# Radio-controlled mud rover with four tilting wheels

**Background**

Our crews maintain lagoons, ditches and tidal banks, and must know whether soft ground can be crossed before they step on it. We want a small rover that drives the route first while its operator watches from the bank. Its wheels must tilt under way, so that they suit both firm paths and mud. It carries no payload.

**Goals**

- At least 1 m/s on firm, level ground; climb a 15 degree bank of soft mud.
- Tilt both wheels of a pair by 30 degrees or more within 10 s, and hold them there without power.
- Work in water 100 mm deep, with 100 mm of clearance under the chassis.
- Run 30 minutes in ordinary going.
- Change the battery without tools and without exposing the controls.
- A stop button on the rover cuts every drive; releasing it starts nothing. Loss of radio also stops the rover.

**Constraints**

- Two rovers a year, at no more than 4,000 euros each for materials, bought parts and outside work.
- Mass 15 kg.
- It must fit a van bay 1,000 mm long, 800 mm wide and 750 mm high at any wheel tilt.
- Supply: our standard 11.1 V, 5 Ah pack, 28 x 50 x 154 mm, with an XT60 plug. Steady draw in heavy going: 240 W.
- One wheel must bear the whole rover, taken as 170 N. The top must stand a hand's push of 100 N.
- Outdoor use in mud, rain and splashes.
- The maker is a prototype workshop with machining, welding, sheet metal, woodwork and plastics printing. Its suppliers cast, forge, mould, extrude, cut, plate and make circuit boards.

**Design reasoning**

## What the mud asks of each wheel

I take rolling resistance in soft mud as 0.3 of the weight. On a 15 degree bank the rover then needs 170 N x (0.26 + 0.29) = 93 N, or 3.5 N m a wheel at a radius of 152 mm.

The hardest case for the tilt drive is the whole 170 N on one wheel, with an equal side force where it grips. The tilt axis then sees up to 45 N m. Without side grip it sees 170 N x 0.079 m = 13.5 N m.

## Layout: domes on leaning arms

| Choice | Taken | Alternative | Why it loses |
|---|---|---|---|
| Wheel | Dome, 152 radius | Drum, same radius | Tilted, a drum stands on its edge |
| Tilt drive | Two crossed actuators a pair | One actuator between the arm tops | Both arms could still lean the same way together |
| Tilt drive | Same | Gearmotor on each tilt axis | Upright, its motor's centre would be only 37 mm above 100 mm of water |
| Wheel motor | At the arm's top, with a belt | In the hub | At 36 degrees the hub's tip is 69 mm up, under water |
| Chassis | One steel tube | Tray | More mass, and nothing to carry on it |

A dome touches the ground under its own centre as it tilts. From upright to 36 degrees the track only changes from 276 to 264 mm. The rolling radius falls from 152 to 123 mm, so the same torque pushes harder.

Clearance sets the wheel's size. The tilt axis lies 15 mm below the axle, and the block bolts reach 25 mm below that: 152 - 15 - 25 = 112 mm.

## A wheel that keeps mud out of its middle

Eight paddles stand between a toothed disc and a tip hub. A one-piece cage of eight ribs and three rings holds their edges. Sloping floors close the pockets, and a 20 mm tube from hub to hub shuts the middle. Each floor's cell has a 3 mm weep hole.

The wheel runs on two sealed 12 x 28 x 8 bearings, 196 mm apart, on a fixed 12 mm axle. With the whole rover on one wheel, and side grip at 45 degrees of tilt, the axle bends with 170 N x (0.152 + 0.088) m = 41 N m at its boss. Over 170 mm³ that is 240 MPa, and a jam of the tilt drive can put about 330 into it, so I take hardened shaft.

## Turning the wheel: 9.5 to 1 by belt

The motor gives 0.5 N m at its rated 10 A. A 16-tooth pulley drives 152 teeth on the disc. With 5% lost, the wheel gets 0.5 x 9.5 x 0.95 = 4.5 N m against the 3.5 needed, and 9.5 at peak. Two idlers give the small pulley half a turn of wrap.

The wheel turns at 80 rpm: 0.152 m x 8.4 rad/s = 1.27 m/s upright. A bearing on a stub axle steadies the pulley's free end. The whole head slides 2.5 mm each way on the arm, and a jack screw tightens the belt.

## Tilting: crossed actuators

Each actuator runs from 214 mm up its own arm to 45 mm up the opposite one. Its length goes from 207 mm upright to 305 mm at 36 degrees each, where the stroke ends and the wheels are about 25 mm apart. One arm alone reaches 45 degrees.

| Case | Needed | Given |
|---|---|---|
| Hold one wheel with side grip | 45 N m / 0.071 m = 630 N | 750 N rated, self-locking worm |
| Move one loaded arm, no side grip | 13.5 N m | 350 N x 0.071 m = 25 N m |

A 1.5 A limit holds the moving force to about 350 N, which spares the shafts in a jam. For the tilt shaft I have an estimate of 214 MPa with the rover on one wheel and 230 in a jam, still to be tested. That leaves little in S235, so this tube is S355. It turns in two bearings 213 mm apart.

## Two rovers a year: what each piece is made of

The 4,000 euros rule out moulds: 64 paddle segments a year can't pay for one. So plastics are printed, metal pieces start as stock tube or bar, and moving units are bought.

| Pieces | Material and process | What it asks of the shape |
|---|---|---|
| Paddle segments, hubs, blocks, idlers, outer plates, pivot sleeves, sensor arms, cable saddles, lead clamp, mast foot, boxes, covers, door, stop holder | PETG, filament printed | A flat side for the bed; bearing seats bored afterwards |
| Inner plate, motor pulley | ASA, filament printed | They touch a motor that may reach 75 °C |
| Toothed disc, tread cage | PA12, powder printed | Rings and teeth need no supports |
| Spine, arm | S235 tube, sawn and drilled; the arm's square hole milled | Straight lengths |
| Tilt shaft, axle boss | S355 tube; S235 bar, turned | Welded into the arm, then zinc plated |
| Axle | Hardened ground shaft, cut with an abrasive disc | Only flats and chamfers |
| Mast, bearing spacer | 6063-T6 tube | Straight lengths |
| Bushes; collars, stub axles, jack pins, idler spacers | Stainless 420; 303, turned | Round, few diameters |
| Hub tube; gasket and pads; window | PVC conduit; EPDM foam; acrylic | Cut from stock |
| Two circuit boards | FR4 | Varnished against splashes |

Bought: motors, drivers, actuators, belts, sealed bearings, relay, fuses, receiver, sensors, buttons and plugs.

## Power and cables above the water

Battery and controller sit in separate bays of a box on the mast. The lowest open connection, the battery's plug, is 200 mm above the ground with the wheels upright. Full load is 4 x 8 + 4 x 1.5 = 38 A, under a 40 A fuse. Each wheel's branch has its own 10 A fuse.

The stop button drops a relay that feeds every drive, and only a separate start button pulls it in again. Leads to the arms hang in loops, so that tilting doesn't pull them. The controller's cables enter the box through notches that the cover shuts; the foam on the battery's door presses the battery's leads into theirs.

The mast takes the 100 N push as 100 N x 0.377 m = 38 N m at its foot. Over about 600 mm³ that is 63 MPa.

## Building it and keeping it running

1. Weld the arms, plate them, paint the arm tubes, and fit sleeves, bearings and axles.
2. Slide the mast foot and inner blocks on the spine, hang the arms, and close the ends.
3. Fit mast, box, boards and buttons.
4. Build the wheels, slide them on and lock their collars.
5. Fit the drive heads and belts, then actuators and cables.

A new belt goes on with the outer plate off and the head let down; the motor stays wired. The battery's door has two thumb screws and opens only its own bay.

## Check against the brief

| Target | Verdict |
|---|---|
| 1 m/s | Met by the drive: 1.27 m/s upright, 1.03 m/s at 36 degrees; at 80 rpm a single wheel at 45 degrees would make only 0.90 m/s, so the controller, which reads its tilt sensor, must turn it at 95 rpm and slow the others to match: 0.107 m x 9.9 rad/s = 1.06 m/s. That control isn't in the model yet. Unloaded, the motor could turn it at 170 x 11.1 / 9.5 = 199 rpm |
| 15 degree mud bank | Torque met, 4.5 against 3.5 N m; grip to be tested |
| 30 degrees in 10 s, held | Met: 36 degrees each; 30 takes 82 mm / 14 mm/s = 6 s; the worm holds |
| 100 mm of water | Electrics met; the tip bearing goes under when tilted, so its seal is to be tested |
| 100 mm clearance | Met: 112 mm upright, more when tilted |
| 30 minutes | To be tested: 55 Wh allows 111 W on average |
| Battery change | Met |
| Stop button | Met: it cuts every drive, and restarting needs the start button |
| Radio loss | Missed on a bank, where the rover creeps for want of a holding brake; on the level to be tested: the receiver has a failsafe |
| Two a year, 4,000 euros | Not costed; served by printing, stock tube and bought units, with no moulds. All parts and outside work must be priced before release |
| 15 kg | Missed: wheels 5.2, arms 6.6, actuators 2.4, the rest 2.7 = an estimated 16.9 kg, without brakes and guards. Before release the buyer must accept the full mass, or wheels and arms must become lighter by 1.9 kg and by what brakes and guards add; above 170 / 9.81 = 17.3 kg the stresses must be worked out again |
| Van bay | Met: 864 long, about 720 wide at worst (one left and one right arm, of different pairs, at 45 degrees), about 650 high |
| Pack, 240 W | Met: the pack fits; 240 W is 22 A |
| 170 N on one wheel | To be tested as a whole: the axle sees 240 MPa, the tilt shaft an estimated 214 |
| 100 N push | Mast met: 63 MPa at its foot and 61 at the lower box bolt's hole, where 6063-T6 yields at about 170; its printed foot and holder are to be tested |
| Mud, rain, splashes | To be tested with a hose and in mud before release: bearings are sealed and drivers coated, but the drivers' plugs and the motors stand open, and the box's cover has louvres |

The model still lacks the holding brakes, the belt guards and the control that matches wheel speeds to tilt, and its wheels and arms haven't been made lighter.

Trade-offs I accept, except the first two, which must be cured before release:

- There is no holding brake. After a stop the motors only brake electrically, and on 15 degrees the rover creeps, at an estimated 0.5 m/s. Each motor needs a brake that holds without power, and closes on a stop or loss of radio. Held open, the four must share with the controller the 2 A that the 40 A fuse has left. The chassis has no springs, so on an uneven bank two wheels may bear nearly all the weight. Each brake must therefore hold at least 170 N x 0.26 x 0.152 m / 2 / 9.5 = 0.35 N m at the motor; its type, place and mass have to be worked out.
- Belt and pulleys have no guard, so that mud falls out. Hands must stay clear. A guard must cover the places where each belt runs onto its pulleys and idlers, open below for the mud. Its shape has to be worked out and tried in mud: it must keep fingers out, yet let out the mud and the motor's heat.
- At a steady 240 W the pack lasts 14 minutes.
- One arm can't be moved against full side grip, only held.

design.py (build123d, millimetres) builds the pieces and their assembly, and ends with product, the parts list, where each made piece names the folder of its shop programs. Its other words: bodies: what moves as one, the first standing still; joins: how the copies of a body hold; joints: a tree, each at 0 in the pose drawn; loops: pins that close a linkage; couples: gears, screws, belts and cables; rolls: how it runs on the floor; cables: drawn only; order: each copy with the way it comes from, and how far; show: about six seconds of the product at work; along: threaded on before the wire is fixed; yearly: how many are made in a year; spec: the ratings, loads, sizes and flows of such a product; drives: what moves each axis. Part 1 of 3:

FILE: design.py
"""Four-wheel mud rover with tilting hemispherical paddle wheels."""

import functools
import math

from build123d import *


# Layout. A station's frame has x along the axle, y along the rover and z up the arm.
STATIONS = ["front left", "front right", "rear left", "rear right"]
SIDES = [(-1, -1), (1, -1), (-1, 1), (1, 1)]  # signs of x and y
TILT = 28  # arms from upright; all four alike, as on level ground
TILT_MAX, TILT_OPPOSITE = 45, 14  # while the opposite arm leans this much
PIVOT_X = 60  # tilt axis from the middle
HALF_BASE = 247
AXLE_UP = 15  # axle above the tilt axis
PLAY = 0.2  # a side, in printed sockets
PRESS = 0.08  # on the diameter, where a bearing is pressed into a print's bored seat
SEAT_CORNER = 0.26  # a coned shoulder begins this far short of the bearing's face

# Stock tube
TUBE, TUBE_WALL, TUBE_R = 20, 1.5, 2  # arms and mast
SPINE_W, SPINE_H, SPINE_L = 25, 15, 830  # lying flat, with the same wall
SHAFT, SHAFT_WALL, SHAFT_R, SHAFT_L = 12, 2, 2.5, 370  # square tilt shaft
SHAFT_CUT, SHAFT_CUT_R = 12.2, 2  # its hole in the arm
ARM_FOOT, ARM_TOP = -14, 270
MAST_Y, MAST_FOOT, MAST_L = -48, 14, 420

# Screw holes
CLEAR_3, CLEAR_4, CLEAR_5 = 3.4, 4.5, 5.5
PILOT, WOOD_PILOT = 2.3, 2.5  # for 2.9 and 3 mm screws that cut their own thread

# Bearings: bore, outside, width, outside of the inner ring
WHEEL_BEARING = (12, 28, 8, 17.1)  # 6001-2RS
PIVOT_BEARING = (20, 32, 7, 23.8)  # 6804-2RS
IDLER_BEARING = (4, 13, 5, 6.9)  # 624-2RS
PULLEY_BEARING = (6, 13, 5, 8.2)  # 686-2RS

# Cross blocks and pivots
BLOCK_W, BLOCK_H, BLOCK_T, BLOCK_EDGE = 160, 30, 40, 2
EAR_D, EAR_L, EAR_CONE = 38, 25, 6
BLOCK_FACE = 168  # outer faces of a pair of blocks, from the arm
EAR_FACE = BLOCK_FACE - BLOCK_T - EAR_L
BLOCK_BOLTS = [s * (HALF_BASE + k * (BLOCK_FACE - BLOCK_T / 2)) for s in (-1, 1) for k in (1, -1)]
SHAFT_HOLE = 17
SLEEVE_D, SLEEVE_L, SLEEVE_FLATS = 23.5, 9, 20.2
SLEEVE_BOLT = EAR_FACE - SLEEVE_L / 2
SENSOR_X, SENSOR_Y, SENSOR_SIZE = PIVOT_X - 1, 28, (14, 14, 19)  # tilt sensor on an inner block; its chip is 14 up and 1.5 behind the face
SENSOR_FLANGE, SENSOR_SCREWS = (29, 14, 3), (-11, 11)

# Axle, along x from the arm's middle
AXLE_D, AXLE_START, AXLE_L, AXLE_EDGE = 12, -22, 265, 1
BOSS_HOLE, BOSS_D, BOSS_HEAD, BOSS_HEAD_L, BOSS_END = 16, 15.9, 20, 10, 16
COLLAR_D, COLLAR_L, COLLAR_NOSE, COLLAR_NOSE_L = 20, 10, 16, 11
SET_SCREW, SET_SCREW_L, FLAT_L, FLAT_DEPTH = 4, 5, 7, 1  # each set screw stands in a flat, so that the wheel stays on if it slackens

# Wheel, along its axle from the arm's middle
WHEEL_R, WHEEL_CENTRE, RIBS = 152, 78, 8
RIB_W, RIB_H, RIB_R, RIB_GROOVE = 10, 8, 2.5, 2
RIM, RING_2, RING_3 = 45, 81, 39  # middles of two rings, and the third one's latitude
PADDLE_T, SKIN = 4, 2
HUB_TUBE, HUB_TUBE_WALL, HUB_TUBE_START, HUB_TUBE_L = 20, 1.5, 30, 180  # from hub to hub: it shuts the wheel's middle against mud, and centres the spacer
PADDLE_ROOT = HUB_TUBE / 2 + PLAY
SCREW_BOSS, BOSS_L, TENON = 6, 8, 3  # on one side of the paddle, under the pocket's floor; its end stands in a mortise of the disc
SCREW_OFF = (SCREW_BOSS - PADDLE_T) / 2
POCKET_TIP = 74  # where the pockets' floor meets the paddles' roots
WEEP_D = 3  # lets water out of each cell under the floors, where the rim ring screens it
HUB_D, HUB_SPIGOT, SPIGOT_FLAT = 90, 40, 18.5  # the flat lines up the screw holes
DISC_FACE, DISC_BACK, DISC_D = 23, 37, 248
HUB_SCREWS, DISC_SCREWS = 34, 104  # radii
TIP_D, TIP_START, TIP_END, TIP_GROOVE = 45, 168, 220, 3
CAP_D = 42
SPACER_D, SPACER_BORE, SPACER_EDGE = 15, 13, 0.3
SPACER_L = TIP_END - BOSS_END - 2 * WHEEL_BEARING[2]
BOSS_SCREW, COLLAR_SCREW = -(TUBE + BOSS_HEAD_L) / 2, TIP_END + COLLAR_NOSE_L + COLLAR_L / 2
TREAD_CENTRE = WHEEL_CENTRE + WHEEL_R * math.sin(math.radians(TILT))  # of the circle that it rolls on
PIVOT_Z = WHEEL_R + WHEEL_CENTRE * math.sin(math.radians(TILT)) - AXLE_UP * math.cos(math.radians(TILT))

# Drive head. Its frame has x along the rover, y up the arm from the plates' lower edge and z along the axle.
HEAD_UP, HEAD_W, HEAD_H, HEAD_CORNER = 238, 108, 133, 12
PLATE_T, PLATE_EDGE = 10, 3
INNER_FACE, OUTER_FACE = -12, 54
GAP_START, GAP_END = INNER_FACE + PLATE_T, OUTER_FACE - PLATE_T
NECK_W, NECK_DROP, NECK_END, PILLAR_W, PILLAR_TOP = 40, 13.5, 28, 30, 38
HEAD_SLIDE = 2.5  # each way on the arm, which gives a belt path of 1095.6 to 1104.9
JACK_Y, JACK_Z, JACK_PIN, JACK_PIN_L = 8, 16.5, 8, 32  # a screw under the neck draws on a pin through the arm, and so lifts the head against the belt
MOTOR_Y, IDLER_Y, CENTRE_BOLT = 96.5, 68, 24
SIDE_BOLTS = [(45, 10), (43, 35)]
SIDE_BLOCK = [(44, 1), (57, 1), (57, 51), (24, 51)]  # its inner face follows the belt
MOTOR_D, MOTOR_H, MOTOR_BASE, MOTOR_BASE_H = 57, 24, 49, 4
MOTOR_PCD, BELL_PCD, BELL_PILOT, MOTOR_SUNK, MOTOR_RING = 25, 36, 8, 4.5, (54, 2)
STUB_D, STUB_L, STUB_COLLAR, STUB_COLLAR_L = PULLEY_BEARING[0] - 0.03, 8.5, 12, 4  # the pulley's bearing floats along it, 2 each way
STUB_FLOAT, STUD_L, STUD_IN, STUD_TAPPED = 0.5, 20, 6, 7.2  # it finds the rotor's axis before its nut is tightened
PULLEY_START = GAP_START + MOTOR_H
PULLEY_FLANGE, PULLEY_FLANGE_T, PULLEY_FACE, PULLEY_L, PULLEY_BORE = 45, 4.5, 10, 20, BELL_PILOT + 0.02
IDLER_D, IDLER_L, IDLER_START = 24, 18, PULLEY_START + 2
IDLER_RIM, IDLER_RIM_L = 28, 5  # the idlers keep the belt on, so that the pulley needs no rim to prise it over
IDLER_SPACER_D, IDLER_SPACER_BORE = 6.8, 4.2
LEAD_SLOT, LEAD_SLOT_SIZE = (0, 123), (30, 9)  # for the motor's leads
DRIVER_SIZE, DRIVER_HOLES, DRIVER_FEET = (44, 40), (37, 33), 2
END_PLUG, SIDE_PLUG, DRIVER_PLUG_H, LEAD_PLUG_L = 17, (19.5, 2), 5, 24
SADDLE_W, SADDLE_START, SADDLE_END, SADDLE_T = 50, 17, 63, 2.5
BRIDGES, BRIDGE_SIZE, BRIDGE_TIES = (36, 56), (28, 8, 4.5), (-9, 9)
SADDLE_SCREW = (0, 46)

# Belt HTD 1100-5M-9 and its pulleys
PITCH, BELT_W, BELT_TEETH, WHEEL_TEETH, MOTOR_TEETH = 5, 9, 220, 152, 16
BELT_BACK, BELT_LAND = 1.17, 0.57  # from the pitch line
BELT_TOOTH = [(0.58, 1.94), (1.07, 1.61), (1.44, 0.97), (1.8, 0)]
BELT_PLANE = PULLEY_START + PULLEY_FLANGE_T + PULLEY_FACE / 2
WHEEL_PITCH_R, MOTOR_PITCH_R = (n * PITCH / math.tau for n in (WHEEL_TEETH, MOTOR_TEETH))
IDLER_PITCH_R = IDLER_D / 2 + BELT_BACK
IDLER_X = MOTOR_PITCH_R + IDLER_PITCH_R  # the belt rises straight to the motor pulley
RATIO = WHEEL_TEETH / MOTOR_TEETH

# Actuators: each from the top of its arm to the foot of the opposite one
TOP_PIN, LOW_PIN, ACTUATOR_OFF = 214, 45, 32
CLOSED, STROKE = 205, 100  # their limit switches stop a pair at 36 degrees each, with the wheels 25 apart
EYE_W, EYE_BORE, ROD_D, ROD_L = 16, 8.1, 16, 168
GEAR_END, BARREL_END, CAP_END = 62, 184, 196
CAN_D, CAN_AT, CAN_START, CAN_END = 38, (7, 26), 15, 72
CAN_TIES, HANK = (30, 55), (10, 18, 62, 70)  # the strands of the hank under the ties, in degrees round the motor
GEAR_SEAM, GEAR_SCREWS, GEAR_SCREW_SUNK = 5, [(-12, 19), (19, 19), (19, 35), (-12, 42)], 2.5
BUSH_D, BUSH_JOURNAL, BUSH_BORE, BUSH_PLAY = 15, 8, 5.2, 0.4
BUSH_HOLE, BUSH_SHANK, BUSH_SHANK_L = 10, 9.9, TUBE - 0.3  # the bolt clamps the arm, and the shank keeps it from crushing it
BUSH_SHOULDER = ACTUATOR_OFF - (TUBE + EYE_W + BUSH_PLAY) / 2
BUSH_L = BUSH_SHOULDER + EYE_W + BUSH_PLAY

# Sensor arm, the blue strip that carries the tilt sensor's magnet
STRIP_T, STRIP_SCREW = 4, 29.5
MAGNET_AT, MAGNET_D, MAGNET_L = (124.5, 27), 10, 10  # 29 to 68 mT at the chip, whose direction turns steadily by 229 degrees over the tilt's range
ARM_TIES = (82, 180)

# Mast fittings, up from the spine's middle; their frames stand on the mast's axis
FOOT_W, FOOT_L, FOOT_TOP, FOOT_BOLT = 33, 56, 60, 42
BOX_UP, BOX_W, BOX_H, BOX_FRONT, BOX_BACK, BOX_WALL, BOX_END = 103, 76, 181, -16, 72, 3, 12  # the last is its floor and its roof
BOX_BEVEL, MAST_PLAY = (3, 18), 0.4  # the bevel along its lower left edge; the play a side where the mast passes
BOX_BOLTS, BOX_BOLT_X = (36, 129), 3  # beside the partition
COVER_SCREWS = [(18, z) for z in (BOX_END / 2, BOX_H - BOX_END / 2)]
COVER_SIDE_SCREWS = [(-13, z) for z in (30, BOX_H - 30)]
PARTITION, PARTITION_T = -4, 2.5
DOOR_W, DOOR_T, DOOR_RIB = BOX_W / 2 + PARTITION + PARTITION_T, 5, (5, 12)  # the battery's own door
DOOR_SCREWS = [((DOOR_W - BOX_W) / 2, z) for _, z in COVER_SCREWS]
GASKET_T, GASKET_GAP, PILLAR_D = 6, 4, 8  # the door stands on pillars, and squeezes its foam by a third
BATTERY_SIZE, BATTERY_SUNK = (28, 50, 154), 1.4  # a 3S 5 Ah pack with its protection board
BATTERY_PLAY, PAD_SIZE = 3, (20, 35, 4)  # room for a larger or swollen pack, taken up by foam
BATTERY_LEADS, BATTERY_PLUG_DOWN = (-10, BOX_BACK - 4), 26
BOARD_T = 1.6
CONTROLLER_SIZE, CONTROLLER_AT = (146, 52), (5, 43, 91)
CONTROLLER_HOLES = [(x, y) for x in (-68, 0, 68) for y in (-21, 21)]
INSERT_D, INSERT_L, DOOR_INSERT_L = 4, 4, 6  # heat-set M3, so that no screw's point faces the battery, and the door's threads last
LAMP_AT, WINDOW_D, WINDOW_T = (-31, -12), 16, 1.5  # on the controller, behind a window in the cover
PLUG_COLUMNS, HOLD_COLUMN = (18, 6, -18, -6), -11.5  # one to a station; the relay's holding wire
SENSOR_ROW, COMMAND_ROW, SUPPLY_ROW, ACTUATOR_ROW, SPEED_ROW, RECEIVER_ROW = -59, -51, -42, 51, 59, 68
PLUG_H, XT30_H, XT30_PITCH = 8, 10, 5  # JST XH and Amass XT30, mated
RELAY_AT, FUSE_AT, TAB_T = (3, 38), (-26, 38), 1.5  # under the box
RELAY_TAB, FUSE_TAB = (0, 20), (0, -21)
CASE_W, CASE_H, CASE_D, CASE_UP, CASE_WALL = 58, 66, 30, 245, 2.5
CASE_SCREWS = (-24, 24)
CLAMP_DOWN, CLAMP_SIZE, CLAMP_SCREWS = 67, (60, 9, 7), (-26, 26)  # grips the leads under the case
POWER_SIZE, POWER_DEPTH, POWER_HOLES = (40, 60), 10.4, [(0, -5), (0, 25)]
LINKS = [(x, y) for y in (-16.5, 16.5) for x in (-15, 15)]
WHEEL_PADS = [[(sx * x, sy * 3.5) for x in ((13.2, 9) if sy < 0 else (17.4, 13.2))] for sx, sy in SIDES]  # plus and minus
CONTROL_PADS = [(4.5, 3.5), (-4.5, 3.5)]
FEED_Y, FEED_SIZE, FEED_MOUTH, FEED_TABS = -22, (15.5, 18.2, 8.4), 16.35, (6.75, 6)  # Amass XT60PW under the board: the main leads come straight into it
XT60, XT60_PITCH, XT60_GRIP = (8.2, 16, 16), 7.2, 6  # Amass XT60 shell and pins, and what stands out of a mated plug
RECEIVER_UP, RECEIVER_SIZE, RECEIVER_TIES = 322, (20, 11, 42), (-13, 14)
STOP_Y, STOP_D, STOP_H, STOP_HOLE, STOP_PANEL, STOP_BOLT = 34, 45, 38, 16.2, 3, 22
START_Y, START_D, START_HOLE = 69, 28, 12.2

TIE_W, TIE_T = 2.5, 1
SPINE_TIE = 180
MAIN, GREY, TWIN, LEAD, WIRE = 4.5, 3.5, 3, 2.5, 1.5  # cable diameters; MAIN is 4 mm2 in silicone, LEAD 1 mm2 and WIRE 0.35 mm2
GRIP = 0.3  # notches and the lead clamp are this much narrower than their cables
# The cables are laid into notches in the box's floor and roof, which the cover shuts
BOX_INSIDE = BOX_W / 2 - BOX_WALL
SPEED_LANE, COMMAND_LANE, SENSOR_LANE = BOX_INSIDE - GREY / 2, BOX_INSIDE - 1.5 * GREY, BOX_INSIDE - 2 * GREY - LEAD / 2
SUPPLY_LANES = (BOX_INSIDE - 1.5 * LEAD, BOX_INSIDE - LEAD / 2)
ASIDE, STOP_LANES, HOLD_LANE = 3.6, (56.5, 32.5), BOX_INSIDE - 1.5 * WIRE  # what rises from a plug steps past what comes down
UP = (Align.CENTER, Align.CENTER, Align.MIN)
DOWN = (Align.CENTER, Align.CENTER, Align.MAX)


# ---------------------------------------------------------------- shared features

def box_section(width, height, wall=TUBE_WALL, radius=TUBE_R):
    with BuildSketch() as section:
        RectangleRounded(width, height, radius)
        RectangleRounded(width - 2 * wall, height - 2 * wall, radius - wall, mode=Mode.SUBTRACT)
    return section.sketch


def socket(width, height, depth, lead=0.6):
    """A socket for a tube, from z = 0 down, with its lead-in."""
    with BuildPart() as room:
        with BuildSketch():
            Rectangle(width + 2 * PLAY + 2 * lead, height + 2 * PLAY + 2 * lead)
        with BuildSketch(Plane.XY.offset(-lead)):
            Rectangle(width + 2 * PLAY, height + 2 * PLAY)
        loft()
        Box(width + 2 * PLAY, height + 2 * PLAY, depth, align=DOWN)
    return room.part


def seat(bearing, coned=False, lead=0.5):
    """A bearing's seat, from z = 0 down, with its lead-in. A coned shoulder takes the ring's chamfer, and prints overhead."""
    _, outside, width, _ = bearing
    r, corner = (outside - PRESS) / 2, width - SEAT_CORNER
    shoulder = [(r, -corner), (r - 2, -corner - 2), (0, -corner - 2)] if coned else [(r, -width), (0, -width)]
    return turned([(0, 0), (r + lead, 0), (r, -lead), *shoulder][::-1])


def countersunk(head, hole, depth):
    """A countersunk hole, from z = 0 down."""
    with BuildPart() as room:
        Cylinder(hole / 2, depth, align=DOWN)
        Cone(hole / 2, head / 2, (head - hole) / 2, align=DOWN)
    return room.part


def toothed(teeth):
    """Outline of an HTD 5M pulley."""
    outside = teeth * PITCH / math.tau - BELT_LAND
    with BuildSketch() as groove:
        with BuildLine():
            Polyline((-1, 1.55), (0, 1.95), (1, 1.95), (1, -1.95), (0, -1.95), (-1, -1.55))
            ThreePointArc((-1, -1.55), (-2.2, 0), (-1, 1.55))
        make_face()
    with BuildSketch() as outline:
        Circle(outside)
        with PolarLocations(outside, teeth):
            add(groove.sketch, mode=Mode.SUBTRACT)
    return outline.sketch


def turned(profile):
    """A turned piece from its half section (radius, z)."""
    with BuildPart() as piece:
        with BuildSketch(Plane.XZ):
            Polygon(*profile, align=None)
        revolve()
    return piece.part


def sleeve_profile(bore, outside, length, edge=0.3):
    return [(bore / 2, 0), (outside / 2 - edge, 0), (outside / 2, edge), (outside / 2, length - edge), (outside / 2 - edge, length), (bore / 2, length)]


# ---------------------------------------------------------------- chassis

def make_spine():
    with BuildPart() as spine:
        with BuildSketch(Plane.XZ):
            add(box_section(SPINE_W, SPINE_H))
        extrude(amount=SPINE_L / 2, both=True)
        with Locations(*[(0, y) for y in BLOCK_BOLTS]):
            Hole(CLEAR_5 / 2)
        with Locations(Plane.YZ * Pos(MAST_Y, 0)):  # the mast foot's bolt
            Hole(CLEAR_4 / 2)
    return spine.part


def make_cross_block():
    """Its outer face lies on z = 0, and its ears point to the arms."""
    with BuildPart() as block:
        with BuildSketch():
            RectangleRounded(BLOCK_W, BLOCK_H, 5)
        extrude(amount=BLOCK_T)
        chamfer(block.edges().group_by(Axis.Z)[0], BLOCK_EDGE)
        fillet(block.edges().group_by(Axis.Z)[-1], BLOCK_EDGE)
        with Locations((-PIVOT_X, 0, BLOCK_T), (PIVOT_X, 0, BLOCK_T)):
            add(turned([(0, -EAR_CONE), (EAR_D / 2 - EAR_CONE, -EAR_CONE), (EAR_D / 2, 0), (EAR_D / 2, EAR_L - 0.8), (EAR_D / 2 - 0.8, EAR_L), (0, EAR_L)]))
        with Locations((0, 0, BLOCK_T)):
            add(socket(SPINE_W, SPINE_H, BLOCK_T), mode=Mode.SUBTRACT)
        with Locations(Plane.XY.reverse()):
            add(socket(SPINE_W, SPINE_H, 1), mode=Mode.SUBTRACT)
        with Locations((-PIVOT_X, 0, BLOCK_T + EAR_L), (PIVOT_X, 0, BLOCK_T + EAR_L)):
            add(seat(PIVOT_BEARING), mode=Mode.SUBTRACT)
            CounterBoreHole(SHAFT_HOLE / 2, PIVOT_BEARING[1] / 2 - 2, PIVOT_BEARING[2] + 1)  # the shoulder clears the inner ring
        with Locations(Plane.ZX.offset(BLOCK_H / 2)):
            with Locations((BLOCK_T / 2, 0)):
                Hole(CLEAR_5 / 2)
            with Locations(*[(SENSOR_Y, s * SENSOR_X + x) for s in (-1, 1) for x in SENSOR_SCREWS]):
                Hole(PILOT / 2, 7.5)
    return block.part


def make_mast_foot():
    with BuildPart() as foot:
        with BuildSketch(Plane.YZ):
            shoulder = MAST_FOOT + (FOOT_L - FOOT_W) / 2
            Polygon((-FOOT_L / 2, -MAST_FOOT), (FOOT_L / 2, -MAST_FOOT), (FOOT_L / 2, MAST_FOOT), (FOOT_W / 2, shoulder), (FOOT_W / 2, FOOT_TOP),
                    (-FOOT_W / 2, FOOT_TOP), (-FOOT_W / 2, shoulder), (-FOOT_L / 2, MAST_FOOT), align=None)
        extrude(amount=FOOT_W / 2, both=True)
        with Locations((0, 0, FOOT_TOP)):
            add(socket(TUBE, TUBE, FOOT_TOP - MAST_FOOT), mode=Mode.SUBTRACT)
        with Locations(*[Rot(Z=turn) * Plane.XZ.offset(FOOT_L / 2).location for turn in (0, 180)]):
            add(socket(SPINE_W, SPINE_H, FOOT_L / 2), mode=Mode.SUBTRACT)
        with Locations(Plane.YZ, Plane.YZ * Pos(0, FOOT_BOLT)):
            Hole(CLEAR_4 / 2)
    return foot.part


MAST_CROSS_HOLES = (FOOT_BOLT - MAST_FOOT, MAST_L - STOP_BOLT)
MAST_BOX_HOLES = tuple(BOX_UP + z - MAST_FOOT for z in BOX_BOLTS)


def make_mast():
    with BuildPart() as mast:
        extrude(box_section(TUBE, TUBE), amount=MAST_L)
        with Locations(*[Plane.YZ * Pos(0, z) for z in MAST_CROSS_HOLES], *[Plane.XZ * Pos(BOX_BOLT_X, z) for z in MAST_BOX_HOLES]):
            Hole(CLEAR_4 / 2)
    return mast.part


# ---------------------------------------------------------------- arm

HEAD_HOLES = [(HEAD_UP + JACK_Y, JACK_PIN + 0.1), (HEAD_UP + CENTRE_BOLT, 4 + 2 * HEAD_SLIDE)]  # the centre bolt slides with the head


def make_arm():
    with BuildPart() as arm:
        with BuildSketch(Plane.XY.offset(ARM_FOOT)):
            add(box_section(TUBE, TUBE))
        extrude(amount=ARM_TOP - ARM_FOOT)
        with BuildSketch(Plane.XZ):  # for the tilt shaft
            RectangleRounded(SHAFT_CUT, SHAFT_CUT, SHAFT_CUT_R)
        extrude(amount=TUBE, both=True, mode=Mode.SUBTRACT)
        with Locations(*[Plane.XZ * Pos(0, z) for z in (LOW_PIN, TOP_PIN)]):
            Hole(BUSH_HOLE / 2)
        with Locations(Plane.YZ * Pos(0, AXLE_UP)):
            Hole(BOSS_HOLE / 2)
        for up, d in HEAD_HOLES:
            with Locations(Plane.YZ * Pos(0, up)):
                Hole(d / 2)
        with Locations(Plane.ZY.offset(TUBE / 2) * Pos(STRIP_SCREW, 0)):
            Hole(PILOT / 2, TUBE / 2)
    return arm.part


def make_tilt_shaft():
    with BuildPart() as shaft:
        with BuildSketch(Plane.XZ):
            add(box_section(SHAFT, SHAFT, SHAFT_WALL, SHAFT_R))
        extrude(amount=SHAFT_L / 2, both=True)
        with GridLocations(0, 2 * SLEEVE_BOLT, 1, 2):
            Hole(CLEAR_3 / 2)
    return shaft.part


def make_axle_boss():
    """Its head bears on the arm at z = 0."""
    end = BOSS_END + TUBE / 2
    with BuildPart() as boss:
        add(turned([(AXLE_D / 2, -BOSS_HEAD_L), (BOSS_HEAD / 2 - 0.5, -BOSS_HEAD_L), (BOSS_HEAD / 2, 0.5 - BOSS_HEAD_L), (BOSS_HEAD / 2, 0), (BOSS_D / 2, 0),
                    (BOSS_D / 2, end - 0.5), (BOSS_D / 2 - 0.5, end), (AXLE_D / 2 + 0.4, end), (AXLE_D / 2, end - 0.4)]))
        with Locations(Plane.XZ.offset(BOSS_HEAD / 2) * Pos(0, -BOSS_HEAD_L / 2)):
            Hole(SET_SCREW / 2, BOSS_HEAD / 2)
    return boss.part


AXLE_FLATS = [(-1, BOSS_SCREW - AXLE_START), (1, COLLAR_SCREW - AXLE_START)]  # side and place


def make_axle():
    with BuildPart() as axle:
        Cylinder(AXLE_D / 2, AXLE_L, align=UP)
        chamfer(axle.edges().filter_by(GeomType.CIRCLE), AXLE_EDGE)
        with Locations(*[(0, side * AXLE_D / 2, z) for side, z in AXLE_FLATS]):
            Box(AXLE_D, 2 * FLAT_DEPTH, FLAT_L, mode=Mode.SUBTRACT)
    return axle.part


def make_axle_collar():
    """Its nose bears on the tip bearing's inner ring at z = 0."""
    end = COLLAR_NOSE_L + COLLAR_L
    with BuildPart() as collar:
        add(turned([(AXLE_D / 2, 0.4), (AXLE_D / 2 + 0.4, 0), (COLLAR_NOSE / 2 - 0.3, 0), (COLLAR_NOSE / 2, 0.3), (COLLAR_NOSE / 2, COLLAR_NOSE_L),
                    (COLLAR_D / 2, COLLAR_NOSE_L), (COLLAR_D / 2, end - 0.5), (COLLAR_D / 2 - 0.5, end), (AXLE_D / 2, end)]))
        with Locations(Plane.XZ.offset(COLLAR_D / 2) * Pos(0, end - COLLAR_L / 2)):
            Hole(SET_SCREW / 2, COLLAR_D / 2)
    return collar.part


def make_pivot_sleeve():
    """Makes the square shaft round for its bearing, which stands on z = 0."""
    with BuildPart() as sleeve:
        with BuildSketch():
            Circle(SLEEVE_D / 2)
            Rectangle(SLEEVE_D, SLEEVE_FLATS, mode=Mode.INTERSECT)
        extrude(amount=-SLEEVE_L)
        Cylinder((PIVOT_BEARING[0] + PRESS) / 2, PIVOT_BEARING[2], align=UP)
        chamfer(sleeve.edges().group_by(Axis.Z)[-1], 0.5)
        with BuildSketch():
            RectangleRounded(SHAFT + PLAY, SHAFT + PLAY, SHAFT_R - 0.5)
        extrude(amount=SLEEVE_L, both=True, mode=Mode.SUBTRACT)
        chamfer(sleeve.faces().sort_by(Axis.Z)[0].inner_wires()[0].edges(), 0.5)
        with Locations(Plane.XZ * Pos(0, -SLEEVE_L / 2)):
            Hole(CLEAR_3 / 2)
    return sleeve.part


BUSH_PROFILE = [(BUSH_BORE / 2, -BUSH_SHANK_L), (BUSH_SHANK / 2 - 0.5, -BUSH_SHANK_L), (BUSH_SHANK / 2, 0.5 - BUSH_SHANK_L), (BUSH_SHANK / 2, 0), (BUSH_D / 2, 0),
                (BUSH_D / 2, BUSH_SHOULDER - 0.5), (BUSH_D / 2 - 0.5, BUSH_SHOULDER), (BUSH_JOURNAL / 2, BUSH_SHOULDER),
                (BUSH_JOURNAL / 2, BUSH_L - 0.4), (BUSH_JOURNAL / 2 - 0.4, BUSH_L), (BUSH_BORE / 2, BUSH_L)]


def make_actuator_bush():
    return turned(BUSH_PROFILE)


def make_sensor_arm():
    x, y = MAGNET_AT
    with BuildPart() as strip:
        with BuildSketch() as outline:
            Polygon((-22, 19), (10, 17), (25, 16), (x - 16, y - 7), (x, y - 6), (x, y), (25, 29), (10, 34), (-22, 35), align=None)
            with Locations((0, AXLE_UP)):  # straddles the axle boss, and so can't turn
                Circle(BOSS_HEAD / 2 + PLAY, mode=Mode.SUBTRACT)
            with Locations((0, STRIP_SCREW)):
                Circle(CLEAR_3 / 2, mode=Mode.SUBTRACT)
            fillet(outline.vertices().group_by(Axis.X)[0], 3)
        extrude(amount=STRIP_T / 2, both=True)
        with Locations((x, y, -STRIP_T / 2)):  # a cup, whose floor sets the magnet in the strip's middle
            Cylinder(MAGNET_D / 2 + 2, (STRIP_T + MAGNET_L) / 2 + 1, align=UP)
            with Locations(Plane.XY.reverse()):
                add(countersunk(MAGNET_D + 1, MAGNET_D + 0.1, (STRIP_T + MAGNET_L) / 2), mode=Mode.SUBTRACT)
    return strip.part


# ---------------------------------------------------------------- wheel

def wheel_screws(radius):
    return [Rot(Z=360 / RIBS * k) * Pos(radius, SCREW_OFF) for k in range(RIBS)]


def wheel_outline(radius, start):
    """Half section of the wheel's envelope: a short drum, then a hemisphere."""
    with BuildSketch() as half:
        with BuildLine():
            Polyline((0, WHEEL_CENTRE + radius), (0, start), (radius, start), (radius, WHEEL_CENTRE))
            CenterArc((0, WHEEL_CENTRE), radius, 0, 90)
        make_face()
    return half.sketch


def make_paddle_segment():
    """An eighth of the wheel: one paddle and the floor of the pocket beside it."""
    edge, rim = WHEEL_R - RIB_H + RIB_GROOVE - PLAY, WHEEL_R - RIB_H - PLAY
    lip = WHEEL_PITCH_R - 5
    with BuildPart() as segment:
        with BuildSketch(Plane.XZ):
            Polygon((PADDLE_ROOT - 1, POCKET_TIP), (rim, RIM), (rim, DISC_BACK), (lip, DISC_BACK), (lip, DISC_BACK + SKIN), (rim - SKIN, DISC_BACK + SKIN),
                    (rim - SKIN, RIM - 1.5), (PADDLE_ROOT - 1, POCKET_TIP - SKIN), align=None)
        revolve(revolution_arc=360 / RIBS)
        split(bisect_by=Plane.XZ.rotated((0, 0, 360 / RIBS)).offset(PADDLE_T / 2 + PLAY))  # butts on the next paddle
        with BuildSketch(Plane.XZ):
            add(wheel_outline(edge, DISC_BACK))
            with Locations((0, TIP_START)):
                Rectangle(TIP_D - 2 * TIP_GROOVE + 2 * PLAY, WHEEL_R, align=(Align.CENTER, Align.MIN), mode=Mode.SUBTRACT)
            with Locations((0, TIP_END)):
                Rectangle(WHEEL_R, WHEEL_R, align=(Align.CENTER, Align.MIN), mode=Mode.SUBTRACT)
        extrude(amount=PADDLE_T / 2, both=True)
        Cylinder(PADDLE_ROOT, TIP_END, align=UP, mode=Mode.SUBTRACT)  # paddle and floor close on the hub tube
        with Locations(Rot(Z=180 / RIBS) * Plane.YZ.offset(WHEEL_R).location * Pos(0, DISC_BACK + SKIN + 0.5 + WEEP_D / 2)):
            Hole(WEEP_D / 2, WHEEL_R - rim + SKIN + 0.2)
        for radius, depth in ((HUB_SCREWS, 16 + TENON), (DISC_SCREWS, 13 + TENON)):
            with Locations((radius, SCREW_OFF, DISC_BACK - TENON)):
                Box(BOSS_L, SCREW_BOSS, depth + 2, align=UP)
                Cylinder(WOOD_PILOT / 2, depth, align=UP, mode=Mode.SUBTRACT)
        with Locations(Plane.YZ.offset(edge) * Pos(SCREW_OFF, RIM)):
            Box(SCREW_BOSS, SCREW_BOSS, 18, align=DOWN)
            Hole(WOOD_PILOT / 2, 16)
    return segment.part


def make_tread_cage():
    """Eight ribs, three rings and a cap, in one piece; it holds the paddles together."""
    middle, start = WHEEL_R - RIB_H / 2, RIM - RIB_W / 2
    with BuildPart() as rib:
        with BuildSketch(Plane.XY.offset(WHEEL_CENTRE) * Pos(middle, 0)) as section:
            RectangleRounded(RIB_H, RIB_W, RIB_R)
        revolve(section.sketch, Axis((0, 0, WHEEL_CENTRE), (0, -1, 0)), 85)
        extrude(section.sketch, amount=RIM - WHEEL_CENTRE - 4)
    with BuildPart() as cage:
        with BuildSketch(Plane.XZ):
            with Locations((middle, RIM), (middle, RING_2), Pos(0, WHEEL_CENTRE) * Rot(Z=RING_3) * Pos(middle, 0)):
                RectangleRounded(RIB_H - 0.4, RIB_W, RIB_R)
            with BuildLine():  # the cap that shields the tip bearing
                Polyline((COLLAR_NOSE / 2 + 0.5, TIP_END), (CAP_D / 2, TIP_END), (CAP_D / 2, TIP_END + 5), (COLLAR_D / 2 + 3, TIP_END + 10.4),
                         (COLLAR_NOSE / 2 + 0.5, TIP_END + 10.4), close=True)
            make_face()
        revolve()
        with PolarLocations(0, RIBS):
            add(rib.part)
        with BuildSketch(Plane.XZ) as paddle:  # the paddles' edges lie in grooves
            add(wheel_outline(WHEEL_R - RIB_H + RIB_GROOVE, start - 1))
            with Locations((0, TIP_END)):
                Rectangle(WHEEL_R, WHEEL_R, align=(Align.CENTER, Align.MIN), mode=Mode.SUBTRACT)
        groove = extrude(paddle.sketch, amount=PADDLE_T / 2 + PLAY, both=True, mode=Mode.PRIVATE)
        near, far, top, flare = -PADDLE_T / 2 - PLAY, SCREW_OFF + SCREW_BOSS / 2 + PLAY, RIM + SCREW_BOSS / 2 + PLAY, 2
        with BuildSketch(Plane.YZ.offset(WHEEL_R - RIB_H)) as funnel:  # leads the paddle in, and takes the screw's boss
            Polygon((near - flare, start), (far + flare, start), (far, RIM - 1), (far, top), (-near, top + 3), (near, top + 3), (near, RIM - 1), align=None)
        mouth = extrude(funnel.sketch, amount=RIB_GROOVE, both=True, mode=Mode.PRIVATE)
        with PolarLocations(0, RIBS):
            add([groove, mouth], mode=Mode.SUBTRACT)
            with Locations(Plane.YZ.offset(WHEEL_R - 1) * Pos(SCREW_OFF, RIM)):
                add(countersunk(6, 3.2, RIB_H), mode=Mode.SUBTRACT)
                Cylinder(3, 2, align=UP, mode=Mode.SUBTRACT)
        with Locations((0, 0, TIP_END)):  # clears the inner ring
            Cylinder(WHEEL_BEARING[1] / 2 - 2, 2, mode=Mode.SUBTRACT)
    return cage.part


def spigot_outline(play=0):
    with BuildSketch() as outline:
        Circle(HUB_SPIGOT / 2 + play)
        with Locations((SPIGOT_FLAT + play, 0)):
            Rectangle(HUB_SPIGOT, HUB_SPIGOT, align=(Align.MIN, Align.CENTER), mode=Mode.SUBTRACT)
    return outline.sketch


def make_pulley_disc():
    """The wheel's inner face, and its 152-tooth pulley; ribbed on the hidden side."""
    height, screws = DISC_BACK - DISC_FACE, wheel_screws(HUB_SCREWS) + wheel_screws(DISC_SCREWS)
    with BuildPart() as disc:
        with BuildSketch(Plane.XY.offset(DISC_FACE)):
            Circle(DISC_D / 2)
            add(spigot_outline(PLAY), mode=Mode.SUBTRACT)
        extrude(amount=SKIN)
        with BuildSketch(Plane.XY.offset(DISC_FACE + SKIN)):
            add(toothed(WHEEL_TEETH))
            Circle(WHEEL_PITCH_R - 6, mode=Mode.SUBTRACT)
            Circle(HUB_SPIGOT / 2 + 3)
            with PolarLocations(WHEEL_PITCH_R / 2, RIBS):
                Rectangle(WHEEL_PITCH_R - 10, 2.5)
            with Locations(*screws):
                Circle(4)
            add(spigot_outline(PLAY), mode=Mode.SUBTRACT)
        extrude(amount=height - SKIN)
        chamfer(disc.faces().sort_by(Axis.Z)[0].inner_wires()[0].edges(), 0.6)
        with Locations(*[at * Pos(0, 0, DISC_BACK) for at in screws]):  # mortises for the segments' tenons
            Box(BOSS_L + 3.4, SCREW_BOSS + 3.4, TENON + 1.5, align=DOWN)
            add(socket(BOSS_L, SCREW_BOSS, TENON), mode=Mode.SUBTRACT)
        face = Plane.XY.offset(DISC_FACE).reverse().location
        with Locations(*[at * face for at in wheel_screws(HUB_SCREWS)]):
            Hole(3.2 / 2)
        with Locations(*[at * face for at in wheel_screws(DISC_SCREWS)]):
            add(countersunk(6, 3.2, height), mode=Mode.SUBTRACT)
    return disc.part


def make_inner_hub():
    end, relief, behind = DISC_BACK - 0.5, WHEEL_BEARING[1] / 2 - 1.5, BOSS_END + WHEEL_BEARING[2] + 1.5
    with BuildPart() as hub:
        with Locations((0, 0, BOSS_END)):
            Cylinder(HUB_D / 2, DISC_FACE - BOSS_END, align=UP)
        chamfer(hub.edges().group_by(Axis.Z)[0], 1.5)
        with BuildSketch(Plane.XY.offset(DISC_FACE)):
            add(spigot_outline())
        extrude(amount=end - DISC_FACE)
        chamfer(hub.edges().group_by(Axis.Z)[-1], 0.8)
        face = Plane.XY.offset(BOSS_END).reverse().location
        with Locations(face):
            add(seat(WHEEL_BEARING, coned=True), mode=Mode.SUBTRACT)
        bore = HUB_TUBE / 2 - 1  # clears the bearing's seal, then narrows to the tube's shoulder
        add(turned([(0, BOSS_END), (relief, BOSS_END), (relief, behind), (bore, behind + relief - bore), (bore, end), (0, end)]), mode=Mode.SUBTRACT)
        with Locations((0, 0, end)):
            add(countersunk(HUB_TUBE + 1.4, HUB_TUBE + PLAY, end - HUB_TUBE_START), mode=Mode.SUBTRACT)
        with Locations(*[at * face for at in wheel_screws(HUB_SCREWS)]):
            add(countersunk(6, 3.2, DISC_FACE - BOSS_END), mode=Mode.SUBTRACT)
    return hub.part


def make_tip_hub():
    with BuildPart() as hub:
        with BuildSketch(Plane.XY.offset(TIP_START)):
            Circle(TIP_D / 2)
            Circle((HUB_TUBE + PLAY) / 2, mode=Mode.SUBTRACT)
            with PolarLocations(TIP_D / 2, RIBS):  # for the paddles' roots
                Rectangle(2 * TIP_GROOVE, PADDLE_T + 2 * PLAY, mode=Mode.SUBTRACT)
        extrude(amount=TIP_END - TIP_START)
        chamfer(hub.edges().group_by(Axis.Z)[0], 1)  # leads in the paddles and the tube
        with Locations((0, 0, TIP_END)):
            add(seat(WHEEL_BEARING), mode=Mode.SUBTRACT)
    return hub.part


def make_hub_tube():
    with BuildPart() as tube:
        Cylinder(HUB_TUBE / 2, HUB_TUBE_L, align=UP)
        Hole(HUB_TUBE / 2 - HUB_TUBE_WALL)
    return tube.part


def make_bearing_spacer():
    """It can lie 1 off centre in the hub tube; its chamfer and the axle's pick up 1.8."""
    with BuildPart() as spacer:
        Cylinder(SPACER_D / 2, SPACER_L, align=UP)
        Hole(SPACER_BORE / 2)
        chamfer(spacer.edges().filter_by(GeomType.CIRCLE).sort_by(SortBy.RADIUS)[:2], SPACER_EDGE)
    return spacer.part


# ---------------------------------------------------------------- drive head

def plate_outline():
    with BuildSketch() as outline:
        Rectangle(HEAD_W, HEAD_H - HEAD_W / 2, align=(Align.CENTER, Align.MIN))
        fillet(outline.vertices().group_by(Axis.Y)[0], HEAD_CORNER)
        with Locations((0, HEAD_H - HEAD_W / 2)):
            Circle(HEAD_W / 2)
    return outline.sketch


BLOCK_HOLES, IDLER_BOLTS = ([(s * x, y) for x, y in places for s in (-1, 1)] for places in (SIDE_BOLTS, [(IDLER_X, IDLER_Y)]))
PLATE_BOLTS = BLOCK_HOLES + IDLER_BOLTS


def make_inner_plate():
    """Carries the motor, and slides on the arm by its socket."""
    with BuildPart() as plate:
        with BuildSketch(Plane.XY.offset(INNER_FACE)):
            add(plate_outline())
        extrude(amount=PLATE_T)
        fillet(plate.edges().group_by(Axis.Z)[-1], PLATE_EDGE)
        chamfer(plate.edges().group_by(Axis.Z)[0], PLATE_EDGE / 2)
        with BuildSketch(Plane.XY.offset(INNER_FACE)):
            with Locations((0, -NECK_DROP / 2 + 2)):
                RectangleRounded(NECK_W, NECK_DROP + 4, 3)
        extrude(amount=NECK_END - INNER_FACE)
        with BuildSketch(Plane.XY.offset(INNER_FACE)):
            with Locations((0, PILLAR_TOP / 2 + 1)):
                RectangleRounded(PILLAR_W, PILLAR_TOP - 2, 2)
        extrude(amount=TUBE / 2 + 4 - INNER_FACE)
        with Locations((0, CENTRE_BOLT, INNER_FACE)):
            Cylinder(7, GAP_END - INNER_FACE, align=UP)
        with Locations(Plane.XZ.offset(NECK_DROP)):
            add(socket(TUBE, TUBE, ARM_TOP - HEAD_UP + NECK_DROP + HEAD_SLIDE), mode=Mode.SUBTRACT)
            with Locations((0, JACK_Z)):
                Hole(CLEAR_4 / 2, NECK_DROP + JACK_Y)
        with BuildSketch():  # room for the jack pin
            with Locations((0, JACK_Y)):
                SlotCenterToCenter(2 * HEAD_SLIDE, JACK_PIN + 2 * PLAY, rotation=90)
        extrude(amount=NECK_END, mode=Mode.SUBTRACT)
        with Locations((0, MOTOR_Y, GAP_START)):  # a ring locates the motor's base, and takes the belt's pull
            Cylinder(MOTOR_RING[0] / 2, MOTOR_RING[1], align=UP)
            with Locations((0, 0, MOTOR_RING[1])):
                add(countersunk(MOTOR_BASE + 1.4, MOTOR_BASE + PLAY, MOTOR_RING[1]), mode=Mode.SUBTRACT)
        with Locations(*PLATE_BOLTS, (0, CENTRE_BOLT)):
            Hole(CLEAR_4 / 2)
        with BuildSketch(Plane.XY.offset(INNER_FACE)):
            with Locations(LEAD_SLOT):
                SlotOverall(*LEAD_SLOT_SIZE)
        extrude(amount=PLATE_T + MOTOR_RING[1], mode=Mode.SUBTRACT)
        with Locations(Plane.XY.offset(INNER_FACE).reverse() * Pos(0, -MOTOR_Y)):  # the motor's screws
            with PolarLocations(MOTOR_PCD / 2, 4, 45):
                CounterBoreHole(CLEAR_3 / 2, WASHER_3[1] / 2 + PLAY, MOTOR_SUNK)
        with Locations((0, MOTOR_Y, INNER_FACE)):
            Cylinder(6, PLATE_T, align=UP, mode=Mode.SUBTRACT)
            with GridLocations(*DRIVER_HOLES, 2, 2):
                Cylinder(PILOT / 2, PLATE_T, align=UP, mode=Mode.SUBTRACT)
        with Locations((*SADDLE_SCREW, INNER_FACE)):
            Cylinder(PILOT / 2, PLATE_T, align=UP, mode=Mode.SUBTRACT)
    return plate.part


def make_outer_plate():
    bearing_end = IDLER_START + IDLER_L
    with BuildPart() as plate:
        with BuildSketch(Plane.XY.offset(GAP_END)):
            add(plate_outline())
        extrude(amount=PLATE_T)
        fillet(plate.edges().group_by(Axis.Z)[0], PLATE_EDGE)
        chamfer(plate.edges().group_by(Axis.Z)[-1], PLATE_EDGE / 2)
        with Locations(*[Pos(x, y, bearing_end) for x, y in IDLER_BOLTS]):  # press on the idlers' inner rings
            Cone(IDLER_SPACER_D / 2 + 0.1, IDLER_SPACER_D / 2 + 2, GAP_END - bearing_end, align=UP)
            with Locations(FLIP):
                add(countersunk(CLEAR_4 + 0.8, CLEAR_4, OUTER_FACE - bearing_end), mode=Mode.SUBTRACT)
        with Locations(*[Pos(x, y, GAP_END) * FLIP for x, y in BLOCK_HOLES + [(0, CENTRE_BOLT)]]):  # lead-ins on the hidden face
            add(countersunk(CLEAR_4 + 2, CLEAR_4, PLATE_T), mode=Mode.SUBTRACT)
        with Locations(Pos(0, MOTOR_Y, GAP_END) * FLIP):  # for the stub axle
            CounterBoreHole(2 + STUB_FLOAT, STUB_COLLAR / 2 + STUB_FLOAT, STUB_COLLAR_L)
    return plate.part


def make_stub_axle():
    """Its collar is sunk in the outer plate, from z = 0 up; its stud goes through the plate."""
    r, floor = STUB_D / 2, STUB_COLLAR_L - STUD_TAPPED
    with BuildPart() as stub:
        add(turned([(0, -STUB_L), (r - 1, -STUB_L), (r, 1 - STUB_L), (r, 0), (STUB_COLLAR / 2, 0), (STUB_COLLAR / 2, STUB_COLLAR_L - 0.5),
                    (STUB_COLLAR / 2 - 0.5, STUB_COLLAR_L), (0, STUB_COLLAR_L)]))
        with Locations((0, 0, STUB_COLLAR_L)):
            Hole(4 / 2, STUD_TAPPED)  # M4
        with Locations((0, 0, floor)):
            Hole(3.3 / 2, 1.2)
    return stub.part


def make_jack_pin():
    """Stands through the arm, from its inner face at z = 0; the jack screw runs in its cross hole."""
    with BuildPart() as pin:
        Cylinder(JACK_PIN / 2, JACK_PIN_L, align=UP)
        chamfer(pin.edges().filter_by(GeomType.CIRCLE), 0.5)
        with Locations(Plane.XZ * Pos(0, TUBE / 2 + JACK_Z)):
            Hole(4 / 2)  # M4
    return pin.part


def side_block_outline():
    with BuildSketch() as outline:
        Polygon(*SIDE_BLOCK, align=None)
        fillet(outline.vertices().group_by(Axis.X)[-1], 7)
        fillet(outline.vertices().group_by(Axis.X)[0], 2)
    return outline.sketch


def make_side_block():
    with BuildPart() as block:
        extrude(side_block_outline(), amount=(GAP_END - GAP_START) / 2, both=True)
        chamfer(block.edges().filter_by(Plane.XY), 0.5)
        with Locations(*[Pos(x, y) * Rot(X=turn) * Pos(0, 0, (GAP_END - GAP_START) / 2) for x, y in SIDE_BOLTS for turn in (0, 180)]):
            add(countersunk(CLEAR_4 + 1.2, CLEAR_4, GAP_END - GAP_START), mode=Mode.SUBTRACT)
    return block.part


def make_motor_pulley():
    outside = MOTOR_PITCH_R - BELT_LAND
    with BuildPart() as pulley:
        with BuildSketch(Plane.XY.offset(PULLEY_FLANGE_T)):
            add(toothed(MOTOR_TEETH))
        extrude(amount=PULLEY_L - PULLEY_FLANGE_T)
        add(turned([(outside - 1.8, PULLEY_L), (outside + 1, PULLEY_L - 2.8), (outside + 1, PULLEY_L)]), mode=Mode.SUBTRACT)  # leads the belt on
        Cylinder(PULLEY_FLANGE / 2, PULLEY_FLANGE_T, align=UP)
        with Locations((0, 0, PULLEY_L)):  # the seat and the bore for the bell's pilot are bored in line
            add(seat(PULLEY_BEARING), mode=Mode.SUBTRACT)
            CounterBoreHole(PULLEY_BORE / 2, PULLEY_BEARING[3] / 2 + 1, PULLEY_BEARING[2] + 1)
        with Locations((0, 0, PULLEY_FLANGE_T)):
            with PolarLocations(BELL_PCD / 2, 4, 45):
                add(countersunk(6.72, CLEAR_3, PULLEY_FLANGE_T), mode=Mode.SUBTRACT)
    return pulley.part


def make_idler():
    with BuildPart() as idler:
        r, rim, start, edge = IDLER_D / 2, IDLER_RIM / 2, IDLER_L - IDLER_RIM_L, 0.8
        add(turned([(0, 0), (r - edge, 0), (r, edge), (r, start), (rim, start + 0.5), (rim, IDLER_L - 2 * edge), (rim - 2 * edge, IDLER_L), (0, IDLER_L)]))
        Hole(IDLER_BEARING[1] / 2 - 1)
        with Locations(Plane.XY.offset(IDLER_L), Plane.XY.reverse()):
            add(seat(IDLER_BEARING, coned=True), mode=Mode.SUBTRACT)
    return idler.part


LONG_SPACER, SHORT_SPACER = IDLER_START - GAP_START, IDLER_L - 2 * IDLER_BEARING[2]


def make_long_spacer():
    return turned(sleeve_profile(IDLER_SPACER_BORE, IDLER_SPACER_D, LONG_SPACER, 0.2))


def make_short_spacer():
    return turned(sleeve_profile(IDLER_SPACER_BORE, IDLER_SPACER_D, SHORT_SPACER, 0.2))


def make_cable_saddle():
    """Lies on the inner plate at z = 0; the cables are tied to its two bridges."""
    with BuildPart() as saddle:
        with BuildSketch():
            with Locations((0, (SADDLE_START + SADDLE_END) / 2)):
                RectangleRounded(SADDLE_W, SADDLE_END - SADDLE_START, 4)
        extrude(amount=SADDLE_T)
        with Locations(*[(0, y, SADDLE_T) for y in BRIDGES]):
            Box(*BRIDGE_SIZE, align=UP)
            with Locations(*[(x, 0) for x in BRIDGE_TIES]):
                Box(TIE_W + 1, BRIDGE_SIZE[1], 2, align=UP, mode=Mode.SUBTRACT)
        with Locations((0, CENTRE_BOLT)):
            Hole(CLEAR_4 / 2)
        with Locations(SADDLE_SCREW):
            Hole(CLEAR_3 / 2)
    return saddle.part


BELT_IDLER = Vector(IDLER_X, HEAD_UP + IDLER_Y - AXLE_UP)  # from the axle
BELT_TOP = HEAD_UP + MOTOR_Y - AXLE_UP
BELT_LEAN = math.asin((WHEEL_PITCH_R + IDLER_PITCH_R) / BELT_IDLER.length) - math.atan2(BELT_IDLER.X, BELT_IDLER.Y)
BELT_LEGS = [WHEEL_PITCH_R * (math.pi / 2 + BELT_LEAN), math.sqrt(BELT_IDLER.length ** 2 - (WHEEL_PITCH_R + IDLER_PITCH_R) ** 2),
             IDLER_PITCH_R * BELT_LEAN, BELT_TOP - BELT_IDLER.Y, MOTOR_PITCH_R * math.pi / 2]


def on_belt(run, out):
    """The point that lies run up the belt from the bottom of the wheel pulley, and out outside its pitch line."""
    polar = lambda radius, angle: Vector(radius * math.cos(angle), radius * math.sin(angle))
    a, b, c, d = (sum(BELT_LEGS[:k + 1]) for k in range(4))
    if run < a:
        return polar(WHEEL_PITCH_R + out, run / WHEEL_PITCH_R - math.pi / 2)
    if run < b:
        return polar(WHEEL_PITCH_R + out, BELT_LEAN) + polar(run - a, BELT_LEAN + math.pi / 2)
    if run < c:
        return BELT_IDLER - polar(IDLER_PITCH_R - out, (c - run) / IDLER_PITCH_R)
    if run < d:
        return Vector(MOTOR_PITCH_R + out, BELT_IDLER.Y + run - c)
    return Vector(0, BELT_TOP) + polar(MOTOR_PITCH_R + out, (run - d) / MOTOR_PITCH_R)

def make_belt():
    half, ends = sum(BELT_LEGS), [sum(BELT_LEGS[:k]) for k in range(6)]
    tooth = [(-u, depth) for u, depth in BELT_TOOTH[::-1]] + BELT_TOOTH
    middles = [k * PITCH if k < WHEEL_TEETH / 3 else half - (BELT_TEETH / 2 - k) * PITCH for k in range(BELT_TEETH // 2 + 1)]
    inside = [on_belt(s + u, -BELT_LAND - depth) for s in middles for u, depth in tooth if 0 < s + u < half]
    with BuildPart() as belt:
        with BuildLine() as back:
            for k, (a, b) in enumerate(zip(ends, ends[1:])):
                points = [on_belt(s, BELT_BACK) for s in (a, (a + b) / 2, b)]
                Line(points[0], points[2]) if k % 2 else ThreePointArc(*points)
            mirror(about=Plane.YZ)
        teeth = Wire.make_polygon(inside + [Vector(-p.X, p.Y) for p in inside[::-1]])
        extrude(Face(back.wire(), [teeth]), amount=BELT_W / 2, both=True)
    return belt.part


# ---------------------------------------------------------------- mast fittings

CONTROLLER = Plane(CONTROLLER_AT, x_dir=(0, 0, 1), z_dir=(1, 0, 0)).location
TAB_SCREWS = [Vector(RELAY_AT) + Vector(RELAY_TAB), Vector(FUSE_AT) + Vector(FUSE_TAB)]


def notches():
    """(x, y, diameter) of each cable that passes the box's floor, and its roof."""
    columns, middle = [CONTROLLER_AT[1] - column for column in PLUG_COLUMNS], CONTROLLER_AT[1]
    stop_wires = [(BOX_INSIDE - WIRE / 2, y, WIRE) for y in STOP_LANES]
    floor = [(x, y, d) for y in columns for x, d in ((COMMAND_LANE, GREY), (SENSOR_LANE, LEAD))] + [(SUPPLY_LANES[0], middle, LEAD)]
    roof = [(BOX_INSIDE - TWIN / 2, y + ASIDE, TWIN) for y in columns] + [(BOX_INSIDE - LEAD / 2, middle + ASIDE, LEAD)]
    return floor + stop_wires, roof + stop_wires + [(HOLD_LANE, STOP_LANES[0], WIRE)]


def make_battery_box():
    """Open at the back for the battery and at the right for the controller; the mast passes through its floor and roof, and is bolted to its front wall."""
    front, mast = -TUBE / 2, TUBE / 2 + MAST_PLAY
    jog, rest = mast + PARTITION + mast + PARTITION_T, BOX_BACK - BATTERY_SUNK - BATTERY_SIZE[1]
    with BuildPart() as box:
        with BuildSketch(Plane.ZX.offset(BOX_FRONT)) as outline:
            Polygon((0, BOX_BEVEL[0] - BOX_W / 2), (BOX_BEVEL[1], -BOX_W / 2), (BOX_H, -BOX_W / 2), (BOX_H, BOX_INSIDE), (0, BOX_INSIDE), align=None)
            fillet(outline.vertices().group_by(Axis.Y)[0].sort_by(Axis.X)[-1], 4)
        extrude(amount=BOX_BACK - BOX_FRONT)
        with Locations((0, front, BOX_END)):
            Box(2 * BOX_INSIDE, BOX_H, BOX_H - 2 * BOX_END, align=(Align.CENTER, Align.MIN, Align.MIN), mode=Mode.SUBTRACT)
        with BuildSketch():  # the partition steps round the mast, and shuts off the battery's bay
            Polygon((-mast - PARTITION_T, front), (-mast, front), (-mast, mast), (PARTITION + PARTITION_T, jog), (PARTITION + PARTITION_T, BOX_BACK),
                    (PARTITION, BOX_BACK), (PARTITION, jog + 1), (-mast - PARTITION_T, mast + 1), align=None)
        extrude(amount=BOX_H)
        for z in (50, BOX_H - 50 - SKIN):
            with BuildSketch(Plane.XY.offset(z)):  # the ribs that the foam presses the battery on
                Polygon((-BOX_INSIDE, front), (-mast - 1, front), (-mast - 1, mast), (PARTITION + 1, jog), (PARTITION + 1, rest), (-BOX_INSIDE, rest), align=None)
            extrude(amount=SKIN)
        with Locations(*[Plane.ZX.offset(DOOR_AT) * Pos(z, x) for x, z in DOOR_SCREWS]):
            Cylinder(PILLAR_D / 2, GASKET_GAP, align=DOWN)
            Hole(INSERT_D / 2, DOOR_INSERT_L + 1.5)
        with Locations(*[CONTROLLER * Pos(x, y) for x, y in CONTROLLER_HOLES]):
            stand = CONTROLLER_AT[0] - PARTITION - PARTITION_T
            Cone(5, INSERT_D, stand, align=DOWN)
            Hole(INSERT_D / 2, INSERT_L + 1.5)
        with Locations(*[Pos(0, MAST_PLAY, z) * FLIP for z in (0, BOX_H - BOX_END)]):  # the mast comes in from below
            add(socket(2 * (mast - PLAY), 2 * (mast - PLAY), BOX_END, 1), mode=Mode.SUBTRACT)
        with Locations(*[Plane.XZ * Pos(BOX_BOLT_X, z) for z in BOX_BOLTS]):
            Hole(CLEAR_4 / 2, -BOX_FRONT)
        for places, up, pilot, depth in ((CASE_SCREWS, CASE_UP, WOOD_PILOT, 11), (CLAMP_SCREWS, CASE_UP - CLAMP_DOWN, PILOT, 8)):  # blind, in bosses
            with Locations(*[Plane.XZ.offset(-BOX_FRONT) * Pos(x, up - BOX_UP) for x in places]):
                Cylinder(4, depth + 1.5, align=DOWN)
                Hole(pilot / 2, depth)
        with Locations(*[Plane.YZ.offset(BOX_INSIDE) * Pos(y, z) for y, z in COVER_SIDE_SCREWS], *[Plane.ZX.offset(BOX_BACK) * Pos(z, x) for x, z in COVER_SCREWS]):
            Hole(PILOT / 2, 12)
        for ways, z in zip(notches(), (0, BOX_H - BOX_END)):
            with BuildSketch(Plane.XY.offset(z)):
                for x, y, d in ways:
                    with Locations((BOX_INSIDE, y)):
                        SlotOverall(2 * (BOX_INSIDE - x) + d, d - GRIP)
            extrude(amount=BOX_END, mode=Mode.SUBTRACT)
        with BuildSketch():  # the battery's leads, which the foam presses into their notches, and a drain under the board
            with Locations(*[(BATTERY_LEADS[0] + s * XT60_PITCH / 2, BOX_BACK) for s in (-1, 1)]):
                SlotOverall(2 * (BOX_BACK - BATTERY_LEADS[1]) + MAIN, MAIN - GRIP, rotation=90)
            with Locations((TUBE, 0)):
                Circle(2)
        extrude(amount=BOX_END, mode=Mode.SUBTRACT)
        with Locations(*TAB_SCREWS):
            Cylinder(PILOT / 2, BOX_END - 2, align=UP, mode=Mode.SUBTRACT)
    return box.part


DOOR_AT = BOX_BACK + GASKET_GAP
WINDOW = CONTROLLER * Pos(*LAMP_AT, BOX_W / 2 - CONTROLLER_AT[0])


def make_box_cover():
    """Shuts the controller's bay and the cables' notches; it stays on when the battery is changed."""
    edge, back = PARTITION + PARTITION_T + PLAY, BOX_BACK + BOX_WALL
    with BuildPart() as cover:
        with BuildSketch():
            Polygon((BOX_INSIDE, BOX_FRONT), (BOX_W / 2, BOX_FRONT), (BOX_W / 2, back), (edge, back), (edge, BOX_BACK), (BOX_INSIDE, BOX_BACK), align=None)
        extrude(amount=BOX_H)
        chamfer(cover.edges().filter_by(Axis.Z).group_by(Axis.X)[-1], 1)
        with Locations((edge, BOX_BACK, BOX_H / 2)):  # a tongue laps the partition
            Box(SKIN, 2.8, BOX_H - 2 * (BOX_END + PLAY), align=(Align.MIN, Align.MAX, Align.CENTER))
        with Locations(*[Plane.ZX * Pos(z, x) for x, z in COVER_SCREWS], *[Plane.YZ * Pos(y, z) for y, z in COVER_SIDE_SCREWS]):
            Hole(CLEAR_3 / 2)
        with Locations(*[Pos(BOX_W / 2 - BOX_WALL / 2, CONTROLLER_AT[1] - 10, CONTROLLER_AT[2] + 19 + 7 * k) * Rot(Y=45) for k in range(6)]):
            Box(4 * BOX_WALL, 40, 1.8, mode=Mode.SUBTRACT)  # louvres over the actuators' bridges, which shed water outward
        with Locations(WINDOW):
            CounterBoreHole(WINDOW_D / 2 - 2, WINDOW_D / 2 + PLAY, WINDOW_T)
    return cover.part


def make_battery_door():
    """Its frame has x across the box and y up; it lies under z = 0, and its rib is its handle."""
    middle, (width, height) = DOOR_SCREWS[0][0], DOOR_RIB
    with BuildPart() as door:
        with BuildSketch():
            with Locations((-BOX_W / 2, 0)):
                RectangleRounded(DOOR_W, BOX_H, FOAM_R, align=Align.MIN)
            with Locations(*DOOR_SCREWS):
                Circle(CLEAR_3 / 2, mode=Mode.SUBTRACT)
        extrude(amount=-DOOR_T)
        with BuildSketch(Plane.YZ.offset(middle)):
            Polygon((14, -DOOR_T), (40, -DOOR_T - height), (BOX_H - 40, -DOOR_T - height), (BOX_H - 14, -DOOR_T), align=None)
        extrude(amount=width / 2, both=True)
    return door.part


def make_lamp_window():
    with BuildPart() as window:
        Cylinder(WINDOW_D / 2, WINDOW_T, align=UP)
    return window.part


GASKET_HOLE, FOAM_R = PILLAR_D - GRIP, 4
